We run a chain of restaurants and want a robot that carries loaded trays from the kitchen to the tables and brings crockery back. We will own the robots, and our own technicians will keep them going.

1. Three load levels, 10 kg on each, 30 kg in all. Each takes a 330 mm pizza plate, lifted off from the side or from behind. Two of them also take bottles 240 mm tall.
2. Load levels between 300 and 900 mm above the floor. Overall height 1,200 mm at most, so that staff see over it.
3. It turns on the spot in a 700 mm aisle. Empty mass is 50 kg at most, for two people to lift.
4. 1.2 m/s on level floors; ramps up to 5 degrees; square door sills up to 13 mm, empty and laden, also met at a slant.
5. It finds its own way, and notices chair legs all round and steps down ahead.
6. If it touches a foot while creeping up to a table at 0.1 m/s, it stops before the contact turns hard.
7. An emergency stop in easy reach of standing staff halts it, laden, within 1 m from full speed on the level.
8. A touch screen of at least 9 inches, for people standing. It survives a 50 N push at its edge.
9. 10 hours' work, then a full charge within 8 hours on our docks. These have two sprung contacts, 118 and 142 mm above the floor, 29.2 V and 4 A, with a 38 kHz infrared beacon midway between them.
10. Drinks get spilled on it and it is wiped down daily. Neither may reach the electronics.
11. Battery, tyre and drive motor can be changed on site with hand tools, without stripping the body.
12. 2,000 a year. The maker builds catering equipment and assembles by hand on stands. It can tool each shape only once, so left and right should share pieces where they can.

# The design

**What the brief turns into**

I allow 45 kg for the robot, so laden it is 75 kg, or 736 N.

- Starting up a 5 degree ramp at 0.8 m/s² takes 75 × (0.86 + 0.8) = 124 N.
- The worst case for one wheel is the whole 736 N on a single tyre.
- Each tray puts 98 N about 206 mm from whatever holds it at the front.
- Top speed on a 165 mm tyre is 139 rpm.

**Choices that shape the robot**

| Question | Option | Verdict |
|---|---|---|
| Wheels | Two drive wheels and four casters, all rigid | Loses: a shallow hollow leaves a drive wheel hanging |
| | Fixed drive wheels, sprung casters | Loses: to hold the trays within 1 degree with 30 kg placed 100 mm off centre, each caster pair needs 31 N/mm. A 5 mm hollow then takes 5 × 62 = 310 N off the tyres |
| | Rigid casters, each drive wheel on its own spring | Chosen: at rest the body stays level, and in a hollow the tyres keep about four fifths of their load |
| Tray support | Four posts at the tray's rim | Loses: on a 448 mm circle they stand 317 mm apart, and a 330 mm plate won't pass |
| | One column in front, trays on arms | Chosen: sides and rear stay open |
| Lidar | On top | Loses: at 1 m it looks over chair legs |
| | In a recess in the front | Loses: blind when backing into the dock |
| | In a slot round the body | Chosen: its plane is 248 mm up; posts and harness hide about 30 of 360 degrees |

The deck at 355 mm is the lowest level, and two trays sit at 480 and 770 mm. The screen sets the turning circle: its lower corners reach 310 mm from the centre, while the side panels reach 259 mm.

**Keeping the tyres pressed down**

Each wheel hangs on a steel trailing arm, pivoted 112 mm ahead of the axle and 40 mm above the floor. The spring gives 9.6 × (62 − 40.3) = 208 N. At the tyre that is 208 × 60/112 = 111 N, and the module's own weight brings it to about 144 N. The rate there is 9.6 × (60/112)² = 2.8 N/mm, so at the full 10 mm of droop the tyre still carries about 117 N. It rises 17 mm. Polyurethane sleeves round one shoulder screw end both movements.

The low pivot matters at sills. Each newton of pull presses the tyre 40/112 = 0.36 N harder on the floor.

With 736 N on one tyre, 57 mm outboard of the arm, the 30 × 7.94 mm arm sees 42 N m of twist: 42,000/(0.28 × 30 × 7.94²) = 79 MPa.

**Drive: needed against given**

The ramp start needs 124/2 × 0.0825 = 5.1 N m per wheel. A bought 6.5 inch hub motor gives 6 N m rated and 15 peak, so there is no gearbox. The tyres then need a friction of 124/(288 + 0.36 × 124) = 0.37. Two flats on the 16 mm axle pass the reaction into a clamp with two M6 screws.

Laden, the casters resist leaning with 275 × 65 + 173 × 89 = 33.3 N m. With the centre of mass 0.36 m up, the inner ones lift at about 33.3/(75 × 0.36) = 1.2 m/s², so curves are limited to 0.5 m/s².

**Trays on a column**

Tray loads bypass the plastic covers. Aluminium arms, 12.7 mm thick, bolt to two steel uprights of 25.4 × 19.05 × 2 mm, which are welded to rails and the deck plate. At an arm's first tapped hole, 135 mm from the tray's centre, 49 × 135/444 = 15 MPa. Both trays put 21 N m into each upright, about 40 MPa at the lowest bolt holes.

**Touching a foot**

The bumper floats on three shoulder screws, with 40 − 15.9 − 16 = 8.1 mm free before its cushions. From 0.1 m/s it needs about 1.8 mm until a switch opens, 1 mm for the driver's 10 ms and 0.1²/(2 × 1) = 5 mm to brake: 7.8 mm. The switches act directly on the driver's forward-limit input.

**How the pieces are made**

| Pieces | Material | Process | What it asks of the shape |
|---|---|---|---|
| Shells, trims, panels, covers, bumper, trays | ABS | Injection moulding | Walls of 2 to 3.5 mm, draft; sideways screw and hook holes drilled in a jig |
| Head bezel and back | PC-ABS | Injection moulding | Walls of 2.2 to 2.4 mm |
| Base, support and deck plates, rockers, brackets | Mild steel S235 | Laser cut, some bent | Flat blanks, tapped in jigs |
| Uprights, rails | Mild steel S235 | Sawn tube, welded | Square ends |
| Tray arms | Aluminium 6061-T6 | Laser cut | Threads in the edges |
| Posts; slot spacers | Free-cutting steel; 6061-T6 | Turned | Worked from both ends |
| Pivot forks | Aluminium 6063-T6 | Extruded, sawn, milled | One constant section |
| Blocks, clamps, saddles, guides | 6061-T6 | Sawn bar | Drilled in jigs |
| 15 angles; sonar meshes | S235; stainless 304 | Progressive die | 30,000 angles a year repay the die |
| Mats; battery pads | Silicone; foam | Die cut | Flat outlines |

Trims, side panels, wheel housings and forks serve both sides.

**Bought parts, power and leads**

Bought: hub motors, 75 mm casters, servo driver, lidar, depth camera, sonars, two computers, display, switches. The battery is 25.6 V, 20 Ah, and lies low between the wheels.

Each motor lead hangs in a free loop under its axle and ends in a keyed plug under the base plate. The harness crosses the lidar slot in a chimney behind a post, then climbs both column legs. The door's leads have slack for plugging in.

**Building and repairing it**

On a stand: base plate, posts, driver, support plate with its sensors, lower front shell, then the welded column, its covers and the trays. Battery, power board, rear shell and door follow. The drive modules and casters go in last, from below.

- Battery: three door screws, the power board's 15 plugs, two carrier screws, lift the power board out, slide the pack out.
- Tyre or motor: plug, droop screw, set screw, clip and pin, all from underneath.

**Check against the brief**

The model below doesn't yet have the faster motors, brakes, safety circuit, front wheels and shadow sensors that I call for from here on, and these hold up its release.

1. Loads: met by calculation for arms and uprights. With each load 100 mm to one side, one of the pair takes 185/170 of it instead of half, which makes 33 and about 87 MPa, against yield points of 240 and 235; the plastic trays and deck are to be tested. Room: met; flat lengths are 382 mm on the deck and 403 mm on the trays. 269 mm is clear over the lower tray, and the upper one is open except at the column, whose top and stop button's shelf reach up to 78 mm over its floor, from about 880 mm up.
2. Heights: met, 355 to 795 mm at the top rim; 1,048 mm overall.
3. Aisle: met, 620 mm swept. Mass: open. The estimate of 45 kg leaves 5 kg for brakes, omni wheels and sensors; to be weighed with them on.
4. Speed: open. The motors' 139 rpm give 1.2 m/s only on the full 82.5 mm radius, and a worn or squashed tyre falls short, so the motor needs a faster winding. Ramp: torque met by calculation, 5.1 of 6 N m, though it keeps to 0.4 m/s on slopes. The grip isn't shown: braking downhill at 1 m/s² takes 75 × 1.86 = 140 N and a friction of 140/(288 − 0.36 × 140) = 0.59, so gentler braking there has to be worked out. Sills: **missed** in part. Laden, the front casters need 275 × 28.4/24.5 = 319 N on a 13 mm sill, less what the pull itself takes off them. With that and the low pivot the tyres need an estimated friction of 0.6 to 0.7, which leaves no margin. Laden and askew, or loaded to one side, I expect it to stall. Empty and head-on: to be tested. Larger casters would strike the pivot forks as they swivel, so the front pair must give way to 100 mm omni wheels on fixed axles, clear of the pivot pins' way out. These fit under the base plate and need 275 × 33.6/37 = 250 N instead of the 319; to be tested at a slant and with a one-sided load. But at the casters' 65 mm from the middle, a wheel 36 mm wide finds only about 99 mm between the pins' way out and the fully pressed bumper, and nearer the middle it holds the body less against leaning. Its place, its brackets and the new shares of the load are still to be worked out.
5. Sensing: **missed** in part, since posts and harness hide about 30 degrees from the lidar, and a chair leg there shows only once the robot moves. Each of the four shadows needs its own range sensor, to be tested on thin legs. Where these sit without hiding more from the lidar, how they stay dry and how their leads run is still to be worked out. The rest is to be tested.
6. Soft contact: to be tested. By calculation it takes 7.8 of 8.1 mm, which leaves little for a hit at one end; if it proves too little, the bumper needs longer shoulder screws and more free travel.
7. Stop: met by calculation, 1.2²/(2 × 1) = 0.72 m, if the tyres find a friction of 75/(288 − 0.36 × 75) = 0.29; the button is about 980 mm up.
8. Screen: 10.1 inches, met. The push loads each lower neck screw with about 56 N; the plastic is to be tested.
9. Running time: open. At an estimated mean of 45 W it is 512 Wh/45 W = 11.4 h, and stays above 10 until the pack has lost 12 % of its capacity. But the brakes draw current while they are held off, and together with the new sensors they may add only 512/10 − 45 = 6 W; beyond that it needs a larger pack. Charge: met by calculation. Switched off, the robot takes 20/4 = 5 h plus a taper. Fully awake it would take up to 45/29.2 = 1.5 A of the 4, and a charge would last 20/2.5 = 8 h plus the taper, so in the dock the power board's controller puts computers, screen and lidar to sleep. If 10 W stay on, they take 10/29.2 = 0.34 A, and 20/3.66 = 5.5 h leave 2.5 h for the taper; to be tested. The charging strips stand at 118 and 142 mm, with the receiver between them.
10. Spills: crowned cover, kerbs and seal; to be tested.
11. Repairs: met, as above.
12. Shared tools: met. The acrylic strip sits in the middle of the lower side panel, so that one panel serves both sides; forward of centre it would take a second mould. The trailing arms differ, as their springs stand outboard, but both are laser cut from one outline, turned over for the other side.

There is no friction brake, so after a stop on a 5 degree ramp the laden robot creeps at up to 0.07 m/s, and switched off it rolls freely. It could run someone down, so each drive wheel needs a spring-applied brake with a hand release, which adds mass; with only 19 mm free between hub and axle clamp, it has to be built into the motor, and such a motor is still to be chosen. At the 50 kg limit, and with half as much again for wear, it must hold 1.5 × 80 × 0.86/2 × 0.0825 = 4.3 N m.

Weak spots that stay open: with 30 kg standing 100 mm to the outside, only 33.3 − 29.4 = 3.9 N m hold the inner casters down, so in curves the body leans, by an estimated 2 to 3 degrees. These casters lift above 3.9/(75 × 0.36) = 0.14 m/s², so either the limit in curves must come down to that or the casters must stand wider. The suspension has no damper, so the robot may nod as it leaves a sill or stops hard on a ramp; whether each trailing arm needs one must be settled before release.

Above 0.1 m/s the bumper can't stop it in time, and it depends on its sensors. So above that speed a person ahead, and at any speed a failed sensor or computer, must open the driver's enable line through a safety circuit; whether that takes a safety-rated lidar has to be worked out.

design.py (build123d, millimetres) builds the pieces and their assembly, and ends with product, the parts list, where each made piece names the folder of its shop programs. Its other words: bodies: what moves as one, the first standing still; joins: how the copies of a body hold; joints: a tree, each at 0 in the pose drawn; stops: copies that meet at the end of a range; followers: pushed along until they touch; rolls: how it runs on the floor; springs: their two ends; cables: drawn only; order: each copy with the way it comes from, and how far; show: about six seconds of the product at work; along: threaded on before the wire is fixed; in_place: wound, tied or threaded where it sits; carries: the load of its use; yearly: how many are made in a year; spec: the ratings, loads, sizes and flows of such a product; drives: what moves each axis; tools: tool points with their payload. Part 1 of 4:

FILE: design.py
"""Restaurant tray delivery robot. The front is -y, the robot's left side +x."""

import functools
import math

from build123d import *


# ---- Lower shell
DRUM_R = 250
WALL = 3
DRUM_DRAFT = 0.6
SHELL_Z0, SHELL_Z1 = 35, 226
SHELL_R0 = DRUM_R + 0.5
RIM_R = 241
LEDGE_R, REAR_LEDGE_R, LEDGE_SCREW_R = 222, 228, 230  # the rear ledge clears the tips of the angles' screws
LEDGE_SCREWS = (50, 110, -110, -50)  # degrees from the front
REAR_SHELL_LOW, REAR_SHELL_HIGH = (128, -128), (148, -148)  # the rear shell's screws, under the trims
SPLIT_Y, SPLIT_GAP = 125, 0.4  # the front and rear shells meet under the trims
BROW_Z, BROW_DIP_Z, BROW_STEP = 210, 182, 0.6
RECESS_Z, RECESS_Y, RECESS_TILT = 201, -213, 40
RECESS_HALF_LOW, RECESS_HALF_TOP, RECESS_BLEND = 42, 65, 2
EYE_Z, EYE_W, EYE_H = 212.5, 62, 22
PANE_T = 1.5
SONAR_ANGLE, SONAR_Z, SONAR_W, SONAR_H = 33, 110, 44, 20
MESH_DEPTH, MESH_T, MESH_PITCH, MESH_HOLE = 2.2, 0.3, 2, 1.6  # 58 % open
SONAR_D, SONAR_L, SONAR_DEPTH, HOLDER_T = 16, 14, 4.2, 1.6
DOOR_W, DOOR_Z0, DOOR_Z1, DOOR_PAD_Y = 192, 62, 213, 252
CONTACT_ZS, CONTACT_L, CONTACT_W, CONTACT_T, CONTACT_R, CONTACT_LEG = (118, 142), 70, 8, 0.91, 0.8, 16
POCKET_W, POCKET_H, POCKET_Z, POCKET_DEPTH, MAIN_SWITCH_X, JACK_X = 70, 28, 170, 7, -18, 20
RECEIVER_D, RECEIVER_L = 8, 8
CROWN, KERB_Z, SEAL_GAP, SEAL_T, SEAL_H = 1, 231.5, 2, 3, 5  # the top cover's fall in degrees, its kerbs and its seal

# ---- Side trims and panels
TRIM_ANGLE, TRIM_HALF_ANGLE = 101, 54  # the rear ends mirror the front ends
TRIM_R, TRIM_BEVEL, TRIM_WALL = 259, 15, 2.2
PANEL_T, TAPE = 2, 0.1
LOWER_TRIM_Z, LOWER_TRIM_KNEE_Z, LOWER_TRIM_FLAT = 76, 176, 111
UPPER_TRIM_Z = 324
HOOK_X, HOOK_W, HOOK_HOLE, HOOK_BARB, HOOK_ZS = 130, 4, 10, 0.4, {"lower": 180, "upper": 288}
FINGER_X, FINGER_W = 150, 22
STRIP_Z, STRIP_W, STRIP_L, STRIP_T = 155, 13, 99, 1.5

# ---- Bumper
BUMPER_R, BUMPER_Z0, BUMPER_Z1, BUMPER_ANGLE, BUMPER_END_R = 262, 33, 55, 65, 4
BUMPER_Z = (BUMPER_Z0 + BUMPER_Z1) / 2
BUMPER_END_Y = -BUMPER_R * math.cos(math.radians(BUMPER_ANGLE))
BUMPER_INNER_R, BUMPER_WALL, BUMPER_LAP_R = 245, 2.5, 256.5
NOTCH_Y, NOTCH_Z = -117, BUMPER_Z1 + 1
BUMPER_BOSSES, BUMPER_INSERT_L = [(142, -202), (-142, -202), (0, -244)], 7
GUIDE_W, GUIDE_L, GUIDE_Z, GUIDE_PITCH, GUIDE_THREAD = 25.4, 15.875, 35, 14, 13
GUIDE_BORE, GUIDE_INSET = 7, 0.4  # the outer screws bear sideways only when they are pushed outward
SHOULDER_L, SHOULDER_THREAD, SHOULDER_HEAD, WASHER_T, CUSHION_D, CUSHION_L = 40, 9.5, 4.5, 1.2, 15, 16
SWITCH_L, SWITCH_H, SWITCH_PITCH, PLUNGER_D, PLUNGER_OUT = 34, 16, 18, 6, 14
PUSHERS, PUSHER_W, PUSHER_T = [(188, -142), (-188, -142)], 9, 1.4
PLUNGER_GAP = 0.7  # with the bumper out, its posts stand clear of the plungers, so that both switches are sure to close

# ---- Upper drum, column and deck
DRUM_Z0, BAND_Z1, DECK_Z = 265, 340, 355
UPPER_R = DRUM_R - 0.5
COLUMN_WALL = 3.3
COLUMN_HALF, COLUMN_EDGE_R, COLUMN_TOP, COLUMN_DRAFT = 104, 14, 963, 1.5
FLARE_X, FLARE_Z, FLARE_R = 174, 404, 45
WING_Z0, WING_Z1, WING_HALF, WING_TOP_HALF = 872, 890, 113, 109
SEAM_Y, SEAM_R = -213, 65
BACK_Y, BACK_R = -202, 55
KNEE_Z, BACK_LEAN = 884, 37
FACET_HALF, FACET_ANGLE, FACET_R = 98, 28, 8
DECK_JOINT_Z = 395
WINDOW_W, WINDOW_Z0, WINDOW_Z1, WINDOW_R = 112, 436, 815, 12
SPEAKER_Z = 851
GRILLE = ((6.7, 8, 2.4), (12.4, 12, 3), (19, 12, 2.2))  # radius, count, hole
SPEAKER_Y, SPEAKER_PITCH = -237, 42
MEMBER_ZS, COLUMN_SCREW_X, REAR_SCREW_X, PILOT_Z, PILOT_D = (415, SPEAKER_Z), 54, 36, 833, 4
TOP_SCREW_X, TOP_SCREW_Y, TOP_SCREW_Z = 62, -188, 935
LAP_T, LAP_DEPTH, LEG_ZS, UPSTAND_R, UPSTAND_T, UPSTAND_H, UPSTAND_END = 1.3, 2.7, (432, 860), 246, 1.4, 3, 212
SHELF_W, SHELF_H, SHELF_Z, SHELF_END, STOP_Y, STOP_D = 52, 40, COLUMN_TOP - 0.5, -108, -128, 16
BAND_FLANGE_R, DECK_SCREW_R, DECK_SCREWS = 226, 233, (100, 155, -155, -100)
BAND_ANGLES, SKIRT_ANGLES = (105, 168, -168, -105), (80, -80)

# ---- Trays
TRAY_R, TRAY_FRONT, TRAY_H, TRAY_T, TRAY_ZS = 224, -190, 25, 3.5, (480, 770)
TRAY_SCREW_YS, MAT_T, MAT_INSET = (-135, 0, 130), 1, 5.5
ARM_T, ARM_END, ARM_DEPTH, ARM_ROOT, ARM_KNEE_Y = 12.7, 148, 16, 72, -147
ARM_BOLTS, ARM_BOLT_DEPTH, TRAY_SCREW_DEPTH = (10, 44), 16, 10  # below the tray

# ---- Head
HEAD_W, HEAD_H, HEAD_T, HEAD_R, HEAD_RIM = 264, 163, 13, 13, 2.4
HEAD_Y, HEAD_Z, HEAD_LEAN, HEAD_STANDOFF = -285, 925, 41, 47.5
HEAD_WALL, GLASS_T, LCD_W, LCD_H, DOME_DEPTH = 2.2, 1.6, 229, 143, 31  # 10.1 inch panel
NECK_W, NECK_H, NECK_V, NECK_DEPTH = 80, 46, 58, HEAD_STANDOFF + WALL + 1
NECK_SCREWS = [(x, v) for v in (47, 71) for x in (-26, 26)]
NECK_WELL_W, NECK_WELL_H, NECK_WELL_DEPTH = 32, 20, 6
HEAD_SOCKET_W, HEAD_SOCKET_H, HEAD_SOCKET_OUT, HEAD_SOCKET_IN = 22, 7, 10, 7  # Micro-Fit 3.0, 12 poles
HEAD_PLUG_W, HEAD_PLUG_L, HEAD_PLUG_NOSE = 18.7, 14, 6.4
CASE_SCREWS = [(x, v) for v in (25, HEAD_H - 25) for x in (-122, 122)]
POD_X, POD_R, POD_RISE = 35, 15, 1.4
POD_HOLE, POD_DEPTH = 4, 7.5
TABLET_SCREWS, TABLET_DEPTH = [(x, HEAD_H / 2 + v) for v in (-28, 28) for x in (-52, 52)], 20

# ---- Running gear
WHEEL_R, WHEEL_W, WHEEL_X = 82.5, 45, 200
AXLE_D, AXLE_FLATS, AXLE_END_X = 16, 13, 125
BASE_Z = 102  # the height of a 75 mm caster
CASTER = dict(top=BASE_Z, r=37.5, width=24, trail=20, pitch=44, plate=3.5, screw=6)
FRONT_CASTER, REAR_CASTER = dict(CASTER, x=65, y=-163), dict(CASTER, x=89, y=163)
ROCKER_X, ROCKER_W, ROCKER_T, ROCKER_TAIL_Y = 143, 30, 7.94, 62
# The wheel trails a low pivot: each newton that it pulls presses it 0.36 N harder on the floor, which helps the casters over a sill
PIVOT_Y, PIVOT_Z, PIVOT_PLAY = -112, 40, 0.3
PIVOT_SCREWS = [(x, y) for y in (-12, 12) for x in (-7, 7)]
PIN_D, PIN_L, PIN_GRIP, PIN_HEAD_D, PIN_HEAD_T = 12, 54, 50.4, 16, 3
CLIP_GROOVE, CLIP_D, CLIP_T = 9, 18.5, 1.1  # DIN 6799
BLOCK_W, BLOCK_H, BLOCK_THREAD, BUSH_D, BUSH_L, BUSH_FLANGE = 31, 25.4, 10, 14, 12, 1
FORK_W, FORK_L, FORK_H, FORK_WEB, FORK_CHEEK, FORK_PAD = 50, 38, 74, 10, 7.5, 24
CLAMP_W, CLAMP_L, CLAMP_H, CLAMP_PITCH, CLAMP_GAP, SADDLE_H = 31.75, 42, 19.05, 28, 0.5, 14.287
SPRING_X, SPRING_Y, SPRING_PAD, BUFFER_D, BUFFER_H, BUFFER_STUD = 156, -52, 15, 15, 15, 10
DROOP_Y, DROOP_D, DROOP_L, DROOP_THREAD, DROOP_CUSHION_D, DROOP_CUSHION_L = 42, 8, 70, 11, 16, 8
DROOP_SLOT_Y, DROOP_SLOT_L, DROOP_SLOT_W = 44.5, 18, 10
BUMP_CUSHION_D, BUMP_CUSHION_BORE, BUMP_CUSHION_L = 16, 8.5, 14  # round the droop screw, over the rocker's tail: it ends the wheel's rise
WELL_HALF, HOOD_X, HOOD_HALF, HOOD_Z = 96, 123, 34, 121  # room for tyre and axle to rise through the base plate
LEAD_NOTCH_X, LEAD_NOTCH_HALF, LEAD_STUB, LEAD_SAG = 97, 20, 5, 22  # the motor's lead rises with the axle into a notch, and hangs clear of its edge
HOUSING_X, HOUSING_Z, HOUSING_R, HOUSING_WALL, HOUSING_FLANGE, HOUSING_HALF = 171, 99, 98.5, 2, 11, 72
WHEEL_SPRING = dict(wire=3, outer=28, active_coils=5.5, free_length=62)  # 9.6 N/mm, 208 N as fitted: 144 N on each tyre, and 180 on a sill of 13, which the empty robot outweighs
BUMPER_SPRING = dict(wire=0.8, outer=9.5, active_coils=9, free_length=30)  # 0.6 N/mm, 3.5 N each as fitted

# ---- Frame
BASE_R, BASE_T, PLATE_T, SUPPORT_R, DECK_PLATE_R = 246, 4.76, 3.04, 238, 245
POST_D, POST_L, SPACER_L, SPIGOT_D, SPIGOT_L, SPIGOT_PLAY = 19.05, 107, 50, 12, 6, 0.2
POSTS = [(x, y) for y in (-85, 85) for x in (108, -108)]
TUBE_W, TUBE_WALL, TUBE_R, UPRIGHT_D, UPRIGHT_TOP, RAIL_H, RAIL_END = 25.4, 2, 3, 19.05, 872, 76.2, 125
UPRIGHT_X, UPRIGHT_BACK = 85, -206
MEMBER_Y, MEMBER_H, HEAD_BRACKET_Z = -223, 28, 822
ANGLE_T, ANGLE_W, ANGLE_FOOT, ANGLE_H, ANGLE_HOLES, ANGLE_TAP = 3.04, 18, 41, 16, (23, 35), 11.5
DOOR_ANGLE_Y, DOOR_ANGLE_X = 241, 28
DUCT, DUCT_D = (137, 140), 32  # in the lidar's shadow behind a post, so that it sees straight astern
LEAD_HOLE, MOTOR_LEAD_AT, SWITCH_LEAD_Y = 16, (100, -114), -128
COVER_SCREWS = [(side * x, y) for x, y in ((149, -72), (175, -72), (149, 72)) for side in (-1, 1)]
LOOSE_M3 = 4  # with room for the scatter of moulded, bent and laser-cut pieces

# ---- Electrics
BATTERY_W, BATTERY_L, BATTERY_H, BATTERY_Y, BATTERY_PLAY = 180, 240, 89, 20, 2
STRAP_T, STRAP_L, STRAP_Y, STRAP_FOOT, PAD_T, PAD_FREE_T = 1.9, 120, 10, 18, 7, 10
BOARD_W, BOARD_L, BOARD_T, BOARD_RISE, STANDOFF_L = 164, 84, 1.6, 45, 6
BOARD_HOLES = [(x, y) for y in (-36, 36) for x in (-76, 0, 76)]
SOCKETS = {  # on the power board, as seen through the door
    "battery": (57, 34), "charge": (28, 35), "jack": (19, 24), "switch": (12, 35), "stop": (-12, 35), "computer": (-38, 35), "head": (-56, 35), "serial": (-74, 16),
    "drive": (57, -26), "right sonar": (26, -35), "right bumper": (11, -35), "dock": (-10, -35), "left bumper": (-22, -35), "left sonar": (-37, -35), "bus": (-56, -35),
}
BIGHTS = {"minus": (30, 195), "plus": (-90, 115), "jack": (80, 145), "switch": (-90, 160), "dock": (85, 130)}  # x and z, where the slack of the door's leads lies
BIGHT_W, BIGHT_RUN = 28, 14
PIGTAIL_FOLD_X, PIGTAIL_DEPTHS, FLEX_FOLD_V, FLEX_DEPTHS = 33, (35.1, 28.4), 55, (13, 8.5)  # the folds of the head's two flat leads
CARRIER_SCREW_X, CARRIER_TAB_X, CARRIER_TAB_W, CARRIER_TAB_H, CARRIER_SLOT = 87, 45, 20, 3, 3.5
DRIVER_RISE, DRIVER_HOLES = 54, [(x, y) for y in (-20, 20) for x in (-69, 69)]
SLED_W, SLED_FOOT, SLED_H, SLED_SCREWS = 150, 26, 85, [(-55, -18), (55, -18)]
COMPUTER_Y, COMPUTER_HOLES = -25, [(x, y) for y in (-40, 40) for x in (-62, 62)]
LIDAR_Y, LIDAR_R, LIDAR_HOLE_R, LIDAR_EAR_T = -120, 35, 40, 3
CAMERA_DEPTH, CAMERA_T, CAMERA_PITCH, CAMERA_TAB_W, CAMERA_TAB_END = 20.5, 14, 45, 70, 14

# ---- Heights and places that follow from the sizes above
BASE_TOP = BASE_Z + BASE_T
SUPPORT_Z = BASE_TOP + POST_L
SUPPORT_TOP = SUPPORT_Z + PLATE_T
DECK_PLATE_Z = SUPPORT_TOP + SPACER_L
DECK_PLATE_TOP = DECK_PLATE_Z + PLATE_T
SADDLE_TOP = WHEEL_R - AXLE_FLATS / 2
ROCKER_TOP = SADDLE_TOP - SADDLE_H
ROCKER_Z = ROCKER_TOP - ROCKER_T
FORK_GAP = BLOCK_W + 2 * BUSH_FLANGE + PIVOT_PLAY
CLAMP_Z = SADDLE_TOP + CLAMP_GAP
CLAMP_SLOT = AXLE_FLATS - CLAMP_GAP
WHEEL_SPRING_L, BUMPER_SPRING_L = BASE_Z - ROCKER_TOP, SHOULDER_L - GUIDE_L
BUMPER_TRAVEL, BUMPER_PROUD = BUMPER_SPRING_L - CUSHION_L, BUMPER_R - SHELL_R0
GUIDES = [(x - math.copysign(GUIDE_INSET, x) if x else 0, y + WASHER_T + SHOULDER_L - GUIDE_L / 2) for x, y in BUMPER_BOSSES]
PLUNGERS = [(x, y + PLUNGER_GAP) for x, y in PUSHERS]
SWITCHES = [(x, y + PLUNGER_OUT + SWITCH_L / 2) for x, y in PLUNGERS]
STRAP_HALF, STRAP_H = BATTERY_W / 2 + BATTERY_PLAY, BATTERY_H + BATTERY_PLAY
STRAP_SCREWS = [(side * (STRAP_HALF + STRAP_T + 11), y) for y in (-45, 45) for side in (-1, 1)]
TONGUE_X, TONGUE_HALF = STRAP_HALF + STRAP_T + STRAP_FOOT + 1, LEAD_NOTCH_HALF + 3  # the strap's foot and a tongue of the wheel housing cover the lead's notch
SLED_Y, CARRIER_Y = (BATTERY_Y + way * (BATTERY_L / 2 + PAD_T) for way in (-1, 1))
CARRIER = Pos(0, CARRIER_Y, BASE_TOP + BOARD_RISE) * Rot(0, 0, 180) * Rot(90, 0, 0)
BOARD = CARRIER * Pos(0, 0, STANDOFF_L)
DRIVER = Pos(0, SLED_Y - PLATE_T, BASE_TOP + DRIVER_RISE) * Rot(90, 0, 0)
MEMBER_W = 2 * UPRIGHT_X - TUBE_W
COLUMN_SCREWS, REAR_SCREWS = ([(side * x, z) for z in MEMBER_ZS for side in (-1, 1)] for x in (COLUMN_SCREW_X, REAR_SCREW_X))
PILOTS, TOP_SCREWS = ([(-x, z), (x, z)] for x, z in ((COLUMN_SCREW_X, PILOT_Z), (TOP_SCREW_X, TOP_SCREW_Z)))
HEAD = Pos(0, HEAD_Y, HEAD_Z) * Rot(90 - HEAD_LEAN, 0, 0)
EYE = Pos(0, RECESS_Y - (SHELL_Z1 - EYE_Z) / math.tan(math.radians(RECESS_TILT)), EYE_Z) * Rot(RECESS_TILT, 0, 0)
STOP = Pos(0, SEAM_Y, SHELF_Z) * Rot(-COLUMN_DRAFT, 0, 0) * Pos(0, STOP_Y - SEAM_Y, 0)
SIDES = (Rot(0, 0, 0), Rot(0, 0, 180))
UP, DOWN, REAR, FRONT = (0, 0, 1), (0, 0, -1), (0, 1, 0), (0, -1, 0)
ON_FLOOR = (Align.CENTER, Align.CENTER, Align.MIN)
HANGING = (Align.CENTER, Align.CENTER, Align.MAX)
CLEARANCE = {3: 3.4, 4: 4.5, 5: 5.5, 6: 6.6, 8: 9}
PITCH = {3: 0.5, 4: 0.7, 5: 0.8, 6: 1, 8: 1.25}
TAP_DRILL = {3: 2.5, 4: 3.3, 5: 4.2, 6: 5, 8: 6.8}
COUNTERSINK = {5: 11.2, 6: 13.44}  # ISO 10642
FAR = 1200


# ======== Helpers
def tan(degrees):
    return math.tan(math.radians(degrees))


def polar(r, degrees, z=0):
    """A point at an angle from the front, toward the left side."""
    return Vector(r * math.sin(math.radians(degrees)), -r * math.cos(math.radians(degrees)), z)


def at(place, *point):
    return (place * Pos(*point)).position


def facing(point, way):
    """A place whose z points the given way."""
    return Location(Plane(origin=point, z_dir=way))


def across(y):
    """A plane across the robot that looks to the front: its x is x, its y is z."""
    return Plane.XZ.offset(-y)


def shell_r(z):
    return SHELL_R0 - (z - SHELL_Z0) * tan(DRUM_DRAFT)


def band_r(z):
    return DRUM_R - 0.1 - (z - DRUM_Z0) * tan(DRUM_DRAFT)


def outline(corners, close=True):
    """Straight lines through corners (x, y) or (x, y, radius)."""
    points, spans = [Vector(*c[:2]) for c in corners], []
    for k, corner in enumerate(corners):
        here = points[k]
        if len(corner) == 2:
            spans.append((here, None, here))
            continue
        back, on = (points[k - 1] - here).normalized(), (points[(k + 1) % len(points)] - here).normalized()
        half = math.acos(back.dot(on)) / 2
        reach = corner[2] / math.tan(half)
        spans.append((here + back * reach, here + (back + on).normalized() * corner[2] * (1 / math.sin(half) - 1), here + on * reach))
    edges = []
    for k, (start, middle, end) in enumerate(spans):
        if middle is not None:
            edges.append(Edge.make_three_point_arc(start, middle, end))
        following = spans[(k + 1) % len(spans)][0]
        if (close or k + 1 < len(spans)) and (following - end).length > 1e-6:
            edges.append(Edge.make_line(end, following))
    return Wire(edges)


def shape(corners):
    return Face(outline(corners))


def mirrored(half):
    """Corners of a figure that is symmetric about x = 0, from those of its right half."""
    return [*half, *((-c[0], *c[1:]) for c in reversed(half))]


def turned(corners):
    """A solid of revolution about z, from corners (r, z)."""
    return Solid.revolve(Plane.XZ * shape(corners), 360, Axis.Z).rotate(Axis.Z, 90)


def rod_of(corners):
    return turned([(0, corners[0][1]), *corners, (0, corners[-1][1])])


def sideways(corners, width=2 * FAR):
    """A side profile of corners (y, z), drawn out along x to both sides."""
    return Solid.extrude(Plane.YZ.offset(-width / 2) * shape(corners), (width, 0, 0))


def block(x0, x1, y0, y1, z0, z1):
    return Solid.make_box(x1 - x0, y1 - y0, z1 - z0, Plane((x0, y0, z0)))


def pin(point, way, d, length, draft=0.0):
    """A cylinder from a point along a way, or a cone that widens by the draft."""
    plane = Plane(origin=point, z_dir=way)
    if draft:
        return Solid.make_cone(d / 2, d / 2 + length * tan(draft), length, plane)
    return Solid.make_cylinder(d / 2, length, plane)


def oblong(w, h, r):
    return outline(mirrored([(w / 2, -h / 2, r), (w / 2, h / 2, r)]))


def tapered(plane, w, h, r, z0, z1, draft):
    """A rounded oblong of w by h on the plane, which widens along the plane's normal."""
    grown = [(z, z * tan(draft)) for z in (z0, z1)]
    return Solid.make_loft([plane.offset(z) * oblong(w + 2 * g, h + 2 * g, r + g) for z, g in grown], ruled=True)


def beyond(place):
    """All that lies on the +z side of a place."""
    return block(-FAR, FAR, -FAR, FAR, 0, FAR).moved(place)


def drill_depth(size, depth):
    return round(depth + 3 * PITCH[size])


def tapped(point, way, size, depth):
    """A blind tapped hole with the drilled hole under it."""
    r, deep = TAP_DRILL[size] / 2, drill_depth(size, depth)
    return turned([(0, 0), (size / 2, 0), (size / 2, depth), (r, depth), (r, deep), (0, deep + r / tan(59))]).moved(facing(point, way))


def bent_strip(points, t, r):
    """Corners of a sheet's section: one face runs through the points, and the metal lies to its left."""
    line = [Vector(*p) for p in points]
    ways = [(b - a).normalized() for a, b in zip(line, line[1:])]
    near, far = [], []
    for k, p in enumerate(line):
        before, after = ways[max(k - 1, 0)], ways[min(k, len(ways) - 1)]
        q = p + Vector(0, 0, 1).cross(before + after) * (t / (1 + before.dot(after)))
        turn = before.cross(after).Z
        radii = [(), ()] if abs(turn) < 1e-9 else [(r + t,), (r,)] if turn > 0 else [(r,), (r + t,)]
        near.append((p.X, p.Y, *radii[0]))
        far.append((q.X, q.Y, *radii[1]))
    return near + far[::-1]


def lidar_plan(gap):
    """The lidar's foot with its three ears, or the opening that it is lifted out through."""
    with BuildSketch() as plan:
        Circle(LIDAR_R + gap)
        with PolarLocations(LIDAR_HOLE_R - 3, 3, -90):
            SlotOverall(16 + 2 * gap, 10 + 2 * gap)
    return plan.sketch


def bore_through(spots, d, z0=-1, z1=6):
    return [pin((p[0], p[1], z0), UP, d, z1 - z0) for p in map(tuple, spots)]


def countersunk(point, way, size, thickness):
    """A clearance hole through a plate, entered at the point."""
    r, rim = CLEARANCE[size] / 2, COUNTERSINK[size] / 2
    return turned([(0, 0), (rim, 0), (r, rim - r), (r, thickness), (0, thickness)]).moved(facing(point, way))


def screw_well(x, y, z, depth, hole=CLEARANCE[4]):
    """A sunk screw seat that is open to the rear, with its floor at y: the boss, and what is cored out of it."""
    boss = pin((x, y, z), REAR, 13, depth, 1)
    return boss, [pin((x, y + 2.5, z), REAR, 9, depth + 10, 1), pin((x, y - 1, z), REAR, hole, 4)]


# ======== Base: shells, trims and bumper
def drum(radius, inset=0.0, z0=0, z1=400):
    """The drafted drum whose radius at each height is given."""
    return turned([(0, z0), (radius(z0) - inset, z0), (radius(z1) - inset, z1), (0, z1)])


def camera_recess(grow=0.0):
    """The faceted scoop in the front rim."""
    spread = (RECESS_HALF_TOP - RECESS_HALF_LOW) / (SHELL_Z1 - RECESS_Z)
    half = lambda z: RECESS_HALF_LOW + (z - RECESS_Z) * spread + grow * math.hypot(1, spread)
    low, high = RECESS_Z - grow, SHELL_Z1 + 10
    with BuildPart() as scoop:
        with BuildSketch(across(-200)):
            add(shape(mirrored([(half(low), low, 7 + grow), (half(high), high)])))
        extrude(amount=70)
        add(beyond(EYE * Pos(0, 0, -grow)), mode=Mode.INTERSECT)
    return scoop.part


def under_recess(r):
    """The ledge is left out where the scoop overhangs it."""
    return block(-RECESS_HALF_TOP - 5, RECESS_HALF_TOP + 5, -FAR, -150, 0, SHELL_Z1) & pin((0, 0, 0), UP, 2 * r, FAR)


def camera_opening():
    return tapered(Plane(EYE.position), EYE_W, EYE_H * math.cos(math.radians(RECESS_TILT)), 3, -16, 12, 2)


def sonar_place(side):
    """On the shell's outside, z pointing outward."""
    return Rot(0, 0, side * SONAR_ANGLE) * Pos(0, -shell_r(SONAR_Z), SONAR_Z) * Rot(90, 0, 0)


def sonar_opening(side, out=22):
    """It runs along y, the way of the mould's front slides."""
    plane, narrowing = Plane(at(sonar_place(side), 0, 0, 0.5 - WALL), x_dir=(1, 0, 0), z_dir=FRONT), math.cos(math.radians(SONAR_ANGLE))
    return tapered(plane, (SONAR_W + 1.6) * narrowing, SONAR_H + 0.7, (SONAR_H / 2 + 0.3) * narrowing, -18, out, 0.6)


def door_outline(gap=0.0, y0=215, y1=275):
    plane = Plane((0, DRUM_R, (DOOR_Z0 + DOOR_Z1) / 2), x_dir=(-1, 0, 0), z_dir=REAR)
    return tapered(plane, DOOR_W - 2 * gap, DOOR_Z1 - DOOR_Z0 - 2 * gap, 8 - gap, y0 - DRUM_R, y1 - DRUM_R, 1)


def bumper_notch():
    return sideways([(-300, 20), (NOTCH_Y + 2, 20), (NOTCH_Y, NOTCH_Z), (-300, NOTCH_Z)])


def hook_holes(level, rear):
    """Where the trims' hooks enter the front or the rear shell: a point outside it, and the way in."""
    turns = [Rot(0, 0, side * TRIM_ANGLE) for side in (1, -1)]
    holes = [(at(turn, x, -math.sqrt((DRUM_R + 3) ** 2 - x * x), HOOK_ZS[level]), at(turn, *REAR)) for turn in turns for x in (-HOOK_X, HOOK_X)]
    return [(point, way) for point, way in holes if (point.Y > 0) == rear]


def hook_bores(level, rear):
    return [pin(point, way, HOOK_HOLE, 14) for point, way in hook_holes(level, rear)]


def lower_ring(ledge_r):
    """The drum's wall, with a ledge inside its rim that lies on the support plate."""
    top, under = SHELL_Z1, SHELL_Z1 - WALL
    with BuildPart() as ring:
        add(turned([(SHELL_R0, SHELL_Z0), (shell_r(top), top, 1.5), (RIM_R, top), (RIM_R - 0.3, SUPPORT_TOP + WALL), (ledge_r, SUPPORT_TOP + WALL),
                    (ledge_r, SUPPORT_TOP), (RIM_R + 2, SUPPORT_TOP), (RIM_R + 2.3, under), (shell_r(under) - WALL, under), (SHELL_R0 - WALL, SHELL_Z0)]))
        add([pin(polar(LEDGE_SCREW_R, a, SUPPORT_TOP - 1), UP, LOOSE_M3, WALL + 2) for a in LEDGE_SCREWS], mode=Mode.SUBTRACT)
    return ring.part


def behind_split(gap=0.0):
    """The joint leans, which gives both shells' ends their draft."""
    y = SPLIT_Y + gap
    return sideways([(y, SHELL_Z0), (400, SHELL_Z0), (400, 300), (y - (300 - SHELL_Z0) * tan(DRUM_DRAFT), 300)])


def make_lower_front_shell(drilled=True):
    brow = mirrored([(RECESS_HALF_LOW + 6, BROW_DIP_Z, 14), (RECESS_HALF_TOP + 8, BROW_Z, 8), (200, BROW_Z), (200, SHELL_Z1 + 5)])
    with BuildPart() as shell:
        add(lower_ring(LEDGE_R))
        add([behind_split(), under_recess(RIM_R + 0.2)], mode=Mode.SUBTRACT)
        add(camera_recess(WALL) & drum(shell_r, WALL / 2, z1=SHELL_Z1))
        add(camera_recess(), mode=Mode.SUBTRACT)
        add(camera_opening(), mode=Mode.SUBTRACT)
        # The brow: a band along the front rim that is set back a little and dips under the camera
        add(Solid.extrude(across(-168) * shape(brow), (0, -100, 0)) - drum(shell_r, BROW_STEP), mode=Mode.SUBTRACT)
        mouth = [e for e in shell.edges() if abs((p := e @ 0.5).X) < RECESS_HALF_TOP and RECESS_Z - 1 < p.Z < SHELL_Z1 - WALL
                 and abs(math.hypot(p.X, p.Y) - shell_r(p.Z) + BROW_STEP) < 0.02]
        fillet(mouth, RECESS_BLEND)
        add([bumper_notch(), sonar_opening(1), sonar_opening(-1)], mode=Mode.SUBTRACT)
        if drilled:
            add(hook_bores("lower", rear=False), mode=Mode.SUBTRACT)
    return shell.part


REAR_SHELL_SCREWS = [(a, z) for angles, z in ((REAR_SHELL_LOW, BASE_TOP + ANGLE_TAP), (REAR_SHELL_HIGH, SUPPORT_Z - ANGLE_TAP)) for a in angles]
REAR_SHELL_HOLES = [(polar(shell_r(z) + 1, a, z), polar(-1, a)) for a, z in REAR_SHELL_SCREWS]


def make_lower_rear_shell(drilled=True):
    """Frames the battery door. With the lower trims pulled off and the four screws under them out, it slides off to the rear and opens the chassis"""
    with BuildPart() as shell:
        add(lower_ring(REAR_LEDGE_R) & behind_split(SPLIT_GAP))
        add(door_outline(), mode=Mode.SUBTRACT)
        if drilled:
            add([*hook_bores("lower", rear=True), *(pin(point, way, LOOSE_M3, 2 * WALL) for point, way in REAR_SHELL_HOLES)], mode=Mode.SUBTRACT)
    return shell.part


def cover_plan(inset):
    """The top cover's outline, which is notched round the camera recess."""
    with BuildSketch() as plan:
        Circle(RIM_R - SEAL_GAP - inset)
        x, y = RECESS_HALF_TOP + 4 + SEAL_GAP + inset, RECESS_Y + 4.7 + SEAL_GAP + inset
        add(shape(mirrored([(x, -260), (x, y, 5 + inset)])), mode=Mode.SUBTRACT)
    return plan.sketch


def under_crown(depth):
    """All that lies so far under the top cover's surface, which falls from the middle to the shell's rim."""
    return turned([(0, 0), (400, 0), *((r, SHELL_Z1 + (RIM_R - r) * tan(CROWN) - depth) for r in (400, 0))])


def cover_wells():
    return [pin((x, y, SUPPORT_TOP + WALL), UP, 9, 15, 2) for x, y in COVER_SCREWS]


COVER_OPENINGS = [(0, LIDAR_Y, 2 * LIDAR_HOLE_R + 14), *((x, y, POST_D + 2) for x, y in POSTS)]


def cover_bores():
    """The openings for lidar, posts and harness, which widen downward."""
    return [*(pin((x, y, KERB_Z), DOWN, d, 11, 1) for x, y, d in COVER_OPENINGS), pin((*DUCT, DECK_PLATE_Z - 4), DOWN, DUCT_D, 42, 1)]


def make_top_cover():
    """Spills run off its crown and over the shell's rim; every opening in it has a kerb"""
    with BuildPart() as cover:
        extrude(Pos(0, 0, SUPPORT_TOP) * cover_plan(0), amount=20)
        add(under_crown(0), mode=Mode.INTERSECT)
        # A chimney hides the harness where it crosses the lidar slot
        add(pin((*DUCT, DECK_PLATE_Z - 4), DOWN, DUCT_D + 5, 40, 1))
        add([pin((x, y, KERB_Z), DOWN, d + 4, 8, 1) for x, y, d in COVER_OPENINGS])
        room = Solid.extrude(Pos(0, 0, SUPPORT_TOP) * cover_plan(2).face(), (0, 0, 20)) & under_crown(WALL)
        add([room, under_crown(2 * WALL)], mode=Mode.SUBTRACT)
        for x, y in COVER_SCREWS:
            add(turned([(0, SUPPORT_TOP), (6.5, SUPPORT_TOP), (6.8, SHELL_Z1 - 1), (6.6, KERB_Z), (0, KERB_Z)]).moved(Pos(x, y)))
        add([*cover_bores(), *cover_wells(), *bore_through(COVER_SCREWS, LOOSE_M3, SUPPORT_Z, SHELL_Z1)], mode=Mode.SUBTRACT)
    return cover.part


def make_cover_seal():
    """Foam tape round the top cover's edge, which the shell's rim squeezes by a third"""
    with BuildPart() as seal:
        extrude(Pos(0, 0, SHELL_Z1 - SEAL_H) * (cover_plan(-SEAL_T) - cover_plan(0)), amount=SEAL_H, dir=UP)
    return seal.part


def trim_line(level):
    """The trim's outer edge, unrolled: (length round the drum, height). It starts and ends in the lidar slot."""
    half = DRUM_R * math.radians(TRIM_HALF_ANGLE)
    if level == "lower":
        return outline(mirrored([(half, SHELL_Z1 + 20), (half, LOWER_TRIM_KNEE_Z, 45), (LOWER_TRIM_FLAT, LOWER_TRIM_Z, 190)]), close=False)
    return outline(mirrored([(half, DRUM_Z0 - 20), (half, UPPER_TRIM_Z, 20)]), close=False)


def trim_body(level, r_out, inset, bevel=TRIM_BEVEL, slot_inset=0.0, r_in=DRUM_R - 4):
    """A raised field on the drum, centred on -y. Its edge lies inset from the trim's line at the drum, and by the bevel more at TRIM_R."""
    way, slot_z = (-1, SHELL_Z1) if level == "lower" else (1, DRUM_Z0)
    line = trim_line(level)
    count = round(line.length / 7)
    stations = [k / count for k in range(count + 1)]

    def rail(r):
        depth, points = inset + bevel * (r - DRUM_R) / (TRIM_R - DRUM_R), []
        for u in stations:
            p = line @ u + (line % u).cross(Vector(0, 0, -way)) * depth
            points.append(polar(r, math.degrees(p.X / DRUM_R), p.Y))
        return Edge.make_spline(points, parameters=stations)

    near, far = slot_z + way * slot_inset, slot_z + way * 170
    with BuildPart() as field:
        add(turned([(r_in, near), (r_out, near + way * (r_out - r_in) * tan(1.2)), (r_out, far), (r_in, far)]))
        add(block(-FAR, FAR, -100, FAR, 0, FAR), mode=Mode.SUBTRACT)
    parts = field.part.solid().split(Face.make_surface_from_curves(rail(r_in - 0.5), rail(r_out + 0.5)), keep=Keep.ALL)
    return next(p for p in parts if p.is_inside(polar((r_in + r_out) / 2, 0, HOOK_ZS[level])))


def trim_seat(level):
    """The drum that the trim lies on."""
    return drum(shell_r if level == "lower" else lambda z: max(band_r(DRUM_Z0), UPPER_R), -TAPE)


def trim_room(level, wall):
    slant = math.hypot(TRIM_BEVEL, TRIM_R - DRUM_R) / (TRIM_R - DRUM_R)
    return trim_body(level, TRIM_R - PANEL_T - TAPE - wall, wall * slant, slot_inset=wall)


def catch_r(level):
    """The inside of the shell, where the barbs bear."""
    return shell_r(HOOK_ZS[level]) - WALL if level == "lower" else UPPER_R - COLUMN_WALL


def at_hooks(level, section):
    """A section (r, height over the hole's centre) at both hooks of both holes; across a hook it follows the hole's round edge."""
    z, hole, hooks = HOOK_ZS[level], HOOK_HOLE / 2, []
    for x in (-HOOK_X, HOOK_X):
        lane = tapered(Plane((x, -190, z), x_dir=(1, 0, 0), z_dir=FRONT), HOOK_W - 0.4, 30, 0.5, 0, 50, 0.6)
        for way in (1, -1):
            ribs = [Wire.make_polygon([(x + u, -math.sqrt(r * r - (x + u) ** 2), z + way * (h - hole + math.sqrt(hole * hole - u * u))) for r, h in section])
                    for u in (-2.6, 0, 2.6)]
            hooks.append(Solid.make_loft(ribs) & lane)
    return hooks


def finger_notch(level):
    """In the wall that faces the lidar slot: a fingertip hooks behind the trim's face here and peels it off"""
    z = SHELL_Z1 if level == "lower" else DRUM_Z0
    lane = tapered(Plane((FINGER_X, -240, z), x_dir=(1, 0, 0), z_dir=REAR), FINGER_W, 8, 1, 0, 70, 1)
    return lane & pin((0, 0, 0), UP, 2 * (TRIM_R - PANEL_T - TAPE - TRIM_WALL), FAR)


def hook_windows(level):
    """The mould reaches the barbs through these; the panel hides them."""
    r, h = catch_r(level) - 1.2, HOOK_HOLE / 2
    return at_hooks(level, [(r, h - 1), (TRIM_R + 3, h - 1), (TRIM_R + 3, h + 1.9), (r, h + 1.6)])


def make_trim(level):
    floor, r, h = TRIM_R - PANEL_T - TAPE, catch_r(level), HOOK_HOLE / 2
    with BuildPart() as trim:
        add(trim_body(level, TRIM_R, 0))
        add([trim_seat(level), trim_room(level, TRIM_WALL)], mode=Mode.SUBTRACT)
        add([*hook_windows(level), finger_notch(level)], mode=Mode.SUBTRACT)
        # Split snap hooks with a lead-in of 25 degrees and a return ramp of 40, so that the trim can be pulled off by hand for service
        add(at_hooks(level, [(floor + 1, h - 2.7), (floor + 1, h - 0.7), (r + 0.5, h - 0.5), (r - 0.45, h + HOOK_BARB), (r - 1.5, h + HOOK_BARB), (r - 3.5, h - 0.65),
                             (r - 3.5, h - 2.1)]))
        add(trim_body(level, TRIM_R + 2, TRIM_BEVEL + 0.6, 0, -5, floor), mode=Mode.SUBTRACT)
    return trim.part


def make_lower_trim():
    return make_trim("lower")


def make_upper_trim():
    return make_trim("upper")


def panel_blank(level):
    return trim_body(level, TRIM_R, TRIM_BEVEL + 0.9, 0, 0.5, TRIM_R - PANEL_T)


def strip_place(angle):
    return Rot(0, 0, angle) * Pos(0, PANEL_T - TRIM_R, STRIP_Z) * Rot(90, 0, 0)


def make_lower_panel():
    with BuildPart() as panel:
        add(panel_blank("lower"))
        with BuildSketch(across(-DRUM_R + 5)):
            with Locations((0, STRIP_Z)):
                SlotOverall(STRIP_L + 0.6, STRIP_W + 0.6, rotation=90)
        extrude(amount=20, mode=Mode.SUBTRACT)
    return panel.part


def make_upper_panel():
    with BuildPart() as panel:
        add(panel_blank("upper"))
    return panel.part


def make_side_strip():
    with BuildPart() as strip:
        with BuildSketch():
            SlotOverall(STRIP_L, STRIP_W, rotation=90)
        extrude(amount=STRIP_T)
    return strip.part


def make_camera_pane():
    """Smoked: dark to the eye, and clear to the camera's infrared."""
    with BuildPart() as pane:
        with BuildSketch():
            RectangleRounded(EYE_W + 10, EYE_H + 8, 3)
        extrude(amount=PANE_T)
    return pane.part


def mesh_skin(depth):
    """The drum as the sonar mesh sees it, so far under the shell's outside."""
    return drum(shell_r, depth).moved(sonar_place(0).inverse())


def mesh_holes():
    """A triangular grid: each hole's column, row and place."""
    straight = (SONAR_W - SONAR_H) / 2
    grid = [(i, j, (i + j / 2) * MESH_PITCH, j * MESH_PITCH * math.sqrt(0.75)) for i in range(-14, 15) for j in range(-5, 6)]
    return [(i, j, x, y) for i, j, x, y in grid if math.hypot(max(abs(x) - straight, 0), y) < SONAR_H / 2 - 1.8]


MESH_CORNERS = mirrored([(SONAR_W / 2 - 0.2, way * (SONAR_H / 2 - 0.2), SONAR_H / 2 - 0.3) for way in (-1, 1)])


def make_sonar_mesh():
    """Perforated stainless foil, a thirtieth of a wavelength thick, which passes nine tenths of the sound."""
    with BuildPart() as mesh:
        with BuildSketch():
            add(shape(MESH_CORNERS))
            with Locations(*[(x, y) for _, _, x, y in mesh_holes()]):
                Circle(MESH_HOLE / 2, mode=Mode.SUBTRACT)
        extrude(amount=MESH_T, dir=UP)
    return mesh.part


def make_sonar_holder():
    """An oval, sunk in the shell, with a flange behind the wall and a socket that is open over all but the rim of the sensor's face"""
    face, back, r, seat = -MESH_DEPTH - MESH_T, WALL + TAPE + HOLDER_T, SONAR_D / 2, -SONAR_DEPTH
    with BuildPart() as holder:
        add(tapered(Plane.XY, SONAR_W - 0.2, SONAR_H - 0.2, SONAR_H / 2 - 0.2, -8, face, 0))
        add(tapered(Plane.XY, SONAR_W + 6, SONAR_H + 6, SONAR_H / 2 + 2, -8, 0, 0) & mesh_skin(WALL + TAPE))
        add(mesh_skin(back), mode=Mode.SUBTRACT)
        add(pin((0, 0, seat - 6), UP, SONAR_D + 3.4, 6, 1))
        add(rod_of([(r + 0.15, seat - 6), (r + 0.05, seat), (r - 0.8, seat), (r - 0.8, seat + 0.6), (r, face)]), mode=Mode.SUBTRACT)
    return holder.part


def bumper_ring(inset, r_in):
    """The bumper's section all round; its top falls and its bottom rises toward the outside."""
    r, corner = BUMPER_R - inset, 4.5 - inset
    half = lambda radius: (BUMPER_Z1 - BUMPER_Z0) / 2 - inset - (radius - BUMPER_INNER_R) * tan(3)
    return turned([(r_in, BUMPER_Z - half(r_in)), (r, BUMPER_Z - half(r), corner), (r, BUMPER_Z + half(r), corner), (r_in, BUMPER_Z + half(r_in))])


def behind_bumper():
    """The room behind the bumper, which reaches under the shell at the front and laps over it at the ends."""
    lap = pin((0, 0, 0), UP, 2 * BUMPER_LAP_R, 100) & block(-FAR, FAR, NOTCH_Y - BUMPER_PROUD - 1, FAR, 0, 100)
    return [pin((0, 0, 0), UP, 2 * BUMPER_INNER_R, 100), lap, block(-FAR, FAR, BUMPER_END_Y, FAR, 0, 100)]

def make_bumper():
    """It runs free for 8 mm and then squeezes three cushions until it lies flush with the shell. Lidar and sonars slow the robot to 0.1 m/s over the last 100 mm before anything;
    from there the drives stop it in 7.8 mm: 1.8 until the switch opens, 1 in the driver's 10 ms, and 5 of braking."""
    with BuildPart() as bumper:
        add(bumper_ring(0, 225))
        add(bumper_ring(BUMPER_WALL, 220), mode=Mode.SUBTRACT)
        add(behind_bumper(), mode=Mode.SUBTRACT)
        add(sideways([(-FAR, BUMPER_Z0 - 1), (BUMPER_END_Y, BUMPER_Z0, BUMPER_END_R), (BUMPER_END_Y, BUMPER_Z1, BUMPER_END_R), (-FAR, BUMPER_Z1 + 1)]), mode=Mode.INTERSECT)
        # Bosses for the guide screws' inserts
        for x, y in BUMPER_BOSSES:
            add(pin((x, y, BUMPER_Z), FRONT, 11.5, 30, 0.5) & bumper_ring(BUMPER_WALL / 2, 200))
            add([pin((x, y, BUMPER_Z), FRONT, 6, BUMPER_INSERT_L), pin((x, y, BUMPER_Z), FRONT, 5.6, 30, -0.6) & bumper_ring(BUMPER_WALL, 200)], mode=Mode.SUBTRACT)
        # Cross-ribbed posts press the switches
        for x, y in PUSHERS:
            tip = Plane((x, y, BUMPER_Z), x_dir=(1, 0, 0), z_dir=FRONT)
            for w, h in ((PUSHER_W, PUSHER_T), (PUSHER_T, PUSHER_W)):
                add(tapered(tip, w, h, 0.3, 0, 50, 0.6) & bumper_ring(BUMPER_WALL / 2, 200))
    return bumper.part


DOOR_SCREWS = [(0, BASE_Z - ANGLE_TAP), (-DOOR_ANGLE_X, SUPPORT_Z - ANGLE_TAP), (DOOR_ANGLE_X, SUPPORT_Z - ANGLE_TAP)]
POCKET_Y, RECEIVER_Z = DOOR_PAD_Y - POCKET_DEPTH, sum(CONTACT_ZS) / 2


def door_body(inset):
    """The drum with the door's flat pad on it, and in the pad a pocket that keeps switch and socket behind the charging strips."""
    plane = Plane((0, DOOR_PAD_Y, 143), x_dir=(1, 0, 0), z_dir=FRONT)
    pocket = tapered(Plane((0, POCKET_Y, POCKET_Z), x_dir=(1, 0, 0), z_dir=REAR), POCKET_W + 2 * inset, POCKET_H + 2 * inset, 4 + inset, -inset, 15, 3)
    return drum(shell_r, inset) + tapered(plane, 90 - 2 * inset, 130 - 2 * inset, 8 - inset, inset, 15, 5) - pocket


def make_battery_door():
    """Closes the bay of power board and battery at the rear, and carries the charging strips, dock receiver, switch and socket"""
    with BuildPart() as door:
        add(door_body(0) & door_outline(0.5))
        add(door_body(WALL), mode=Mode.SUBTRACT)
        for x, z in DOOR_SCREWS:
            boss, cores = screw_well(x, DOOR_ANGLE_Y, z, DOOR_PAD_Y - DOOR_ANGLE_Y - 1, LOOSE_M3)
            add(boss)
            add(cores, mode=Mode.SUBTRACT)
        with BuildSketch(across(DOOR_PAD_Y)):
            with Locations(*[(side * (CONTACT_L - CONTACT_T) / 2, z) for side in (-1, 1) for z in CONTACT_ZS]):
                Rectangle(CONTACT_T + 0.3, CONTACT_W + 0.3)
            with Locations((0, RECEIVER_Z)):
                Circle(RECEIVER_D / 2 + 0.15)
        extrude(amount=WALL, mode=Mode.SUBTRACT)
        with BuildSketch(across(POCKET_Y)):
            with Locations((MAIN_SWITCH_X, POCKET_Z)):
                Rectangle(19.2, 12.9)  # standard cut-out of a 21 x 15 rocker switch
            with Locations((JACK_X, POCKET_Z)):
                Circle(4.1)  # for the M8 bush of a 5.5 x 2.1 power jack
        extrude(amount=WALL, mode=Mode.SUBTRACT)
    return door.part


# ======== Upper body: column, deck and trays
def side_cutter(inset, draft):
    """What is taken from the drum on the left of the column; the draft narrows the column toward the front."""
    with BuildSketch() as front_view:
        add(shape([(300, DECK_Z), (300, 1050), (WING_TOP_HALF, 1050), (WING_TOP_HALF, COLUMN_TOP + 10, 100), (WING_HALF, WING_Z1, 25),
                   (COLUMN_HALF, WING_Z0, 30), (COLUMN_HALF, FLARE_Z, FLARE_R), (FLARE_X, DECK_Z, 40)]))
        if inset:
            offset(amount=inset)
    slide = Vector(tan(draft), 1, 0)
    return Solid.extrude(Pos(slide * -60) * (across(SEAM_Y) * front_view.face()), slide * 260)


@functools.cache
def column_body(inset=0.0, draft=COLUMN_DRAFT):
    """The front half of the upper drum with the column on it, so far under the outside."""
    radius = UPPER_R - inset
    with BuildPart() as body:
        add(pin((0, 0, DRUM_Z0 - 40), UP, 2 * radius, COLUMN_TOP - DRUM_Z0 + 45).rotate(Axis.Z, 90))
        add(block(-FAR, FAR, -60, FAR, 0, FAR), mode=Mode.SUBTRACT)
        cutter = side_cutter(inset, draft)
        add([cutter, cutter.mirror(Plane.YZ)], mode=Mode.SUBTRACT)
        on_drum = lambda e: all(abs(math.hypot(p.X, p.Y) - radius) < 0.01 for p in (e @ 0.2, e @ 0.8))
        rolled = [e for e in body.edges() if on_drum(e) and DECK_Z - inset - 0.01 < (e @ 0.5).Z < COLUMN_TOP + 4]
        fillet(rolled, COLUMN_EDGE_R - inset)
        add(pin((0, 0, DRUM_Z0 - 40), UP, 2 * radius, BAND_Z1 - DRUM_Z0 + 40.5) & block(-FAR, FAR, -60, 20, 0, FAR))
        top = Pos(0, SEAM_Y, COLUMN_TOP) * Rot(draft, 0, 0) * Pos(0, 0, -inset)
        add(beyond(top), mode=Mode.SUBTRACT)
        fillet([e for e in body.faces().sort_by(Axis.Z)[-1].edges() if (e @ 0.5).Y < -61], 8 - inset)
    return body.part


@functools.cache
def front_body(inset=0.0):
    """The column with its top sloped and faceted behind the head."""
    slope = HEAD * Pos(0, 0, -HEAD_STANDOFF)
    facets = [slope * Pos(side * FACET_HALF, 0, 0) * Rot(0, side * (90 - FACET_ANGLE), 0) for side in (1, -1)]
    cuts = [place * Pos(0, 0, -inset) for place in (slope, *facets)]
    with BuildPart() as body:
        add(column_body(inset))
        for place in cuts:
            add(beyond(place) & block(-FAR, FAR, -FAR, FAR, WING_Z0 - 20, FAR), mode=Mode.SUBTRACT)
        on_cut = lambda e, place: all(abs(at(place.inverse(), e @ u).Z) < 0.01 for u in (0.1, 0.5, 0.9))
        fillet([e for e in body.edges() if any(on_cut(e, place) for place in cuts)], FACET_R - inset)
    return body.part


def behind(y, z, radius, inset=0.0):
    """All that lies behind and above the L-shaped side profile which runs up the column at y and along the deck at z."""
    knee = KNEE_Z + (SEAM_Y - y) * tan(BACK_LEAN / 2) + inset * tan(BACK_LEAN / 2)
    y, z = y - inset, z - inset
    return sideways([(400, z), (400, 1100), (y + (1100 - knee) * tan(BACK_LEAN), 1100), (y, knee, 15 + inset), (y, z, radius + inset)])


def behind_seam():
    return behind(SEAM_Y, BAND_Z1, SEAM_R)


def behind_back(inset=0.0):
    return behind(BACK_Y, DECK_Z, BACK_R, inset)


def column_window(grow, draft):
    plane = Plane((0, SEAM_Y, (WINDOW_Z0 + WINDOW_Z1) / 2), x_dir=(1, 0, 0), z_dir=FRONT)
    return tapered(plane, WINDOW_W + 2 * grow, WINDOW_Z1 - WINDOW_Z0 + 2 * grow, WINDOW_R + grow, -30, 50, draft)


def front_room(wall):
    return front_body(wall) - column_window(wall, COLUMN_DRAFT)


def neck_opening():
    centre = at(HEAD, 0, NECK_V, -HEAD_STANDOFF - WALL / 2)
    return tapered(Plane(centre, x_dir=(1, 0, 0), z_dir=FRONT), NECK_W + 3, (NECK_H + 5) * math.cos(math.radians(HEAD_LEAN)), 6, -22, 25, 1)


SPEAKER_SCREWS = [(x * SPEAKER_PITCH / 2, SPEAKER_Z + z * SPEAKER_PITCH / 2) for z in (-1, 1) for x in (-1, 1)]


BAND_SCREW_Z = DECK_PLATE_TOP + ANGLE_TAP


def drum_screw_bores(angles):
    return [pin(polar(DRUM_R + 1, a, BAND_SCREW_Z), polar(-1, a), LOOSE_M3, 8) for a in angles]


def leg_laps(gap):
    """The rear cover's tongues along both edges of both legs, or with a gap their rebates in the front shell"""
    window_zs = (WINDOW_Z0 + WINDOW_R + 3, WINDOW_Z1 - WINDOW_R - 3)
    return [tapered(Plane((side * x, SEAM_Y - LAP_DEPTH, (z0 + z1) / 2), x_dir=(1, 0, 0), z_dir=REAR), LAP_T + 2 * gap, z1 - z0 + 10 * gap, 0.3, -gap, 12, 1)
            for x, (z0, z1) in ((COLUMN_HALF - 2.8, LEG_ZS), (WINDOW_W / 2 + 2.8, window_zs)) for side in (-1, 1)]


def upstand():
    """A lip round the drum's top, inside the deck's rim: it centres the deck, and keeps out what runs down it"""
    r, z = UPSTAND_R, BAND_Z1
    return turned([(r - UPSTAND_T, z - 2), (r + 1, z - 2), (r + 1, z), (r + 0.1, z), (r, z + UPSTAND_H), (r - UPSTAND_T + 0.1, z + UPSTAND_H), (r - UPSTAND_T, z)])


def skirt_ends():
    return [block(UPSTAND_END, FAR, -FAR, 0, 0, BAND_Z1 + UPSTAND_H), block(-FAR, -UPSTAND_END, -FAR, 0, 0, BAND_Z1 + UPSTAND_H)]


def make_front_shell(drilled=True):
    in_wall = pin((0, 0, 0), UP, 2 * UPPER_R - WALL, FAR)
    with BuildPart() as shell:
        add(front_body())
        add(column_window(0, COLUMN_DRAFT), mode=Mode.SUBTRACT)
        mouth = [e for e in shell.edges() if abs((p := e @ 0.5).X) < WINDOW_W / 2 + 5 and p.Y < SEAM_Y - 20 and WINDOW_Z0 - 5 < p.Z < WINDOW_Z1 + 5
                 and abs(math.hypot(p.X, p.Y) - UPPER_R) < 0.01]
        fillet(mouth, WALL)
        add(front_room(COLUMN_WALL), mode=Mode.SUBTRACT)
        add([behind_seam(), block(-FAR, FAR, 0, FAR, 0, FAR), block(-FAR, FAR, -FAR, FAR, 0, DRUM_Z0)], mode=Mode.SUBTRACT)
        add([neck_opening(), *leg_laps(0.2)], mode=Mode.SUBTRACT)
        add([upstand() & end for end in skirt_ends()])
        # The shell hangs on two pilots in the head bracket while its screws are driven
        for x, z in PILOTS:
            add(pin((x, MEMBER_Y, z), FRONT, PILOT_D, 30, 0.5) & in_wall)
            add(rod_of([(PILOT_D / 2, 0), (PILOT_D / 2 - 0.05, 4), (PILOT_D / 2 - 0.8, 5.5)]).moved(facing((x, MEMBER_Y, z), REAR)))
        # Bosses that hold the rear cover's top, under the stop button
        under_slope = lambda depth: beyond(HEAD * Pos(0, 0, -HEAD_STANDOFF - depth))
        for x, z in TOP_SCREWS:
            add(pin((x, TOP_SCREW_Y, z), FRONT, 8.4, 30, 0.5) - under_slope(COLUMN_WALL / 2))
            add(pin((x, TOP_SCREW_Y, z), FRONT, 3.3, 30) - under_slope(COLUMN_WALL), mode=Mode.SUBTRACT)
        # Bosses for the cross members and the speaker, and a collar that seals the speaker
        for spots, y, outer, pilot in ((COLUMN_SCREWS, MEMBER_Y, 8.4, 3.3), (SPEAKER_SCREWS, SPEAKER_Y, 6, 2.3)):
            for x, z in spots:
                add(pin((x, y, z), FRONT, outer, 30, 0.5) & in_wall)
                add(pin((x, y, z), FRONT, pilot, math.sqrt((UPPER_R - COLUMN_WALL) ** 2 - x * x) + y), mode=Mode.SUBTRACT)
        add((pin((0, SPEAKER_Y, SPEAKER_Z), FRONT, 48, 15, 1) - pin((0, SPEAKER_Y, SPEAKER_Z), FRONT, 45, 15, -1)) & in_wall)
        with BuildSketch(across(SPEAKER_Y)):
            with Locations((0, SPEAKER_Z)):
                for radius, count, hole in GRILLE:
                    with PolarLocations(radius, count):
                        Circle(hole / 2)
        extrude(amount=20, mode=Mode.SUBTRACT)
        if drilled:
            add([*hook_bores("upper", rear=False), *drum_screw_bores(SKIRT_ANGLES)], mode=Mode.SUBTRACT)
    return shell.part


def rear_room(wall):
    return column_body(wall, -COLUMN_DRAFT) - behind_back(wall) - column_window(wall, -COLUMN_DRAFT)


def stop_shelf(inset):
    """Holds the stop button upright behind the top of the column, clear of the screen and of what the trays carry"""
    plane = Plane((0, SEAM_Y, SHELF_Z - SHELF_H / 2), x_dir=(1, 0, 0), z_dir=REAR)
    with BuildPart() as shelf:
        add(tapered(plane, SHELF_W - 2 * inset, SHELF_H - 2 * inset, 8 - inset, 35, SHELF_END - SEAM_Y - inset, -COLUMN_DRAFT))
        fillet(shelf.edges().group_by(Axis.Y)[-1], 4 - inset)
    return shelf.part


def rear_wells():
    return [*(screw_well(x, MEMBER_Y + PLATE_T, z, BACK_Y - MEMBER_Y - PLATE_T - 1) for x, z in REAR_SCREWS), *(screw_well(x, TOP_SCREW_Y, z, 34) for x, z in TOP_SCREWS)]


def make_rear_cover(drilled=True):
    with BuildPart() as cover:
        add(column_body(0, -COLUMN_DRAFT) & behind_seam())
        add([behind_back(), block(-FAR, FAR, -FAR, FAR, 0, DECK_JOINT_Z + 0.3)], mode=Mode.SUBTRACT)
        add(stop_shelf(0) & behind_back(WALL / 2))
        add([column_window(0, -COLUMN_DRAFT), rear_room(WALL), stop_shelf(WALL)], mode=Mode.SUBTRACT)
        add(leg_laps(0))
        for boss, cores in rear_wells():
            add(boss - behind_back(1))
            add(cores, mode=Mode.SUBTRACT)
        # The tray arms pass through to the uprights
        with BuildSketch(across(BACK_Y + 2)):
            with Locations(*[(x, z - ARM_ROOT / 2) for x in (-UPRIGHT_X, UPRIGHT_X) for z in TRAY_ZS]):
                RectangleRounded(ARM_T + 1.4, ARM_ROOT + 1.4, 1)
        extrude(amount=WALL + 4, mode=Mode.SUBTRACT)
        if drilled:
            add(pin((0, 0, 1), DOWN, STOP_D + 0.5, WALL + 2).moved(STOP), mode=Mode.SUBTRACT)
    return cover.part
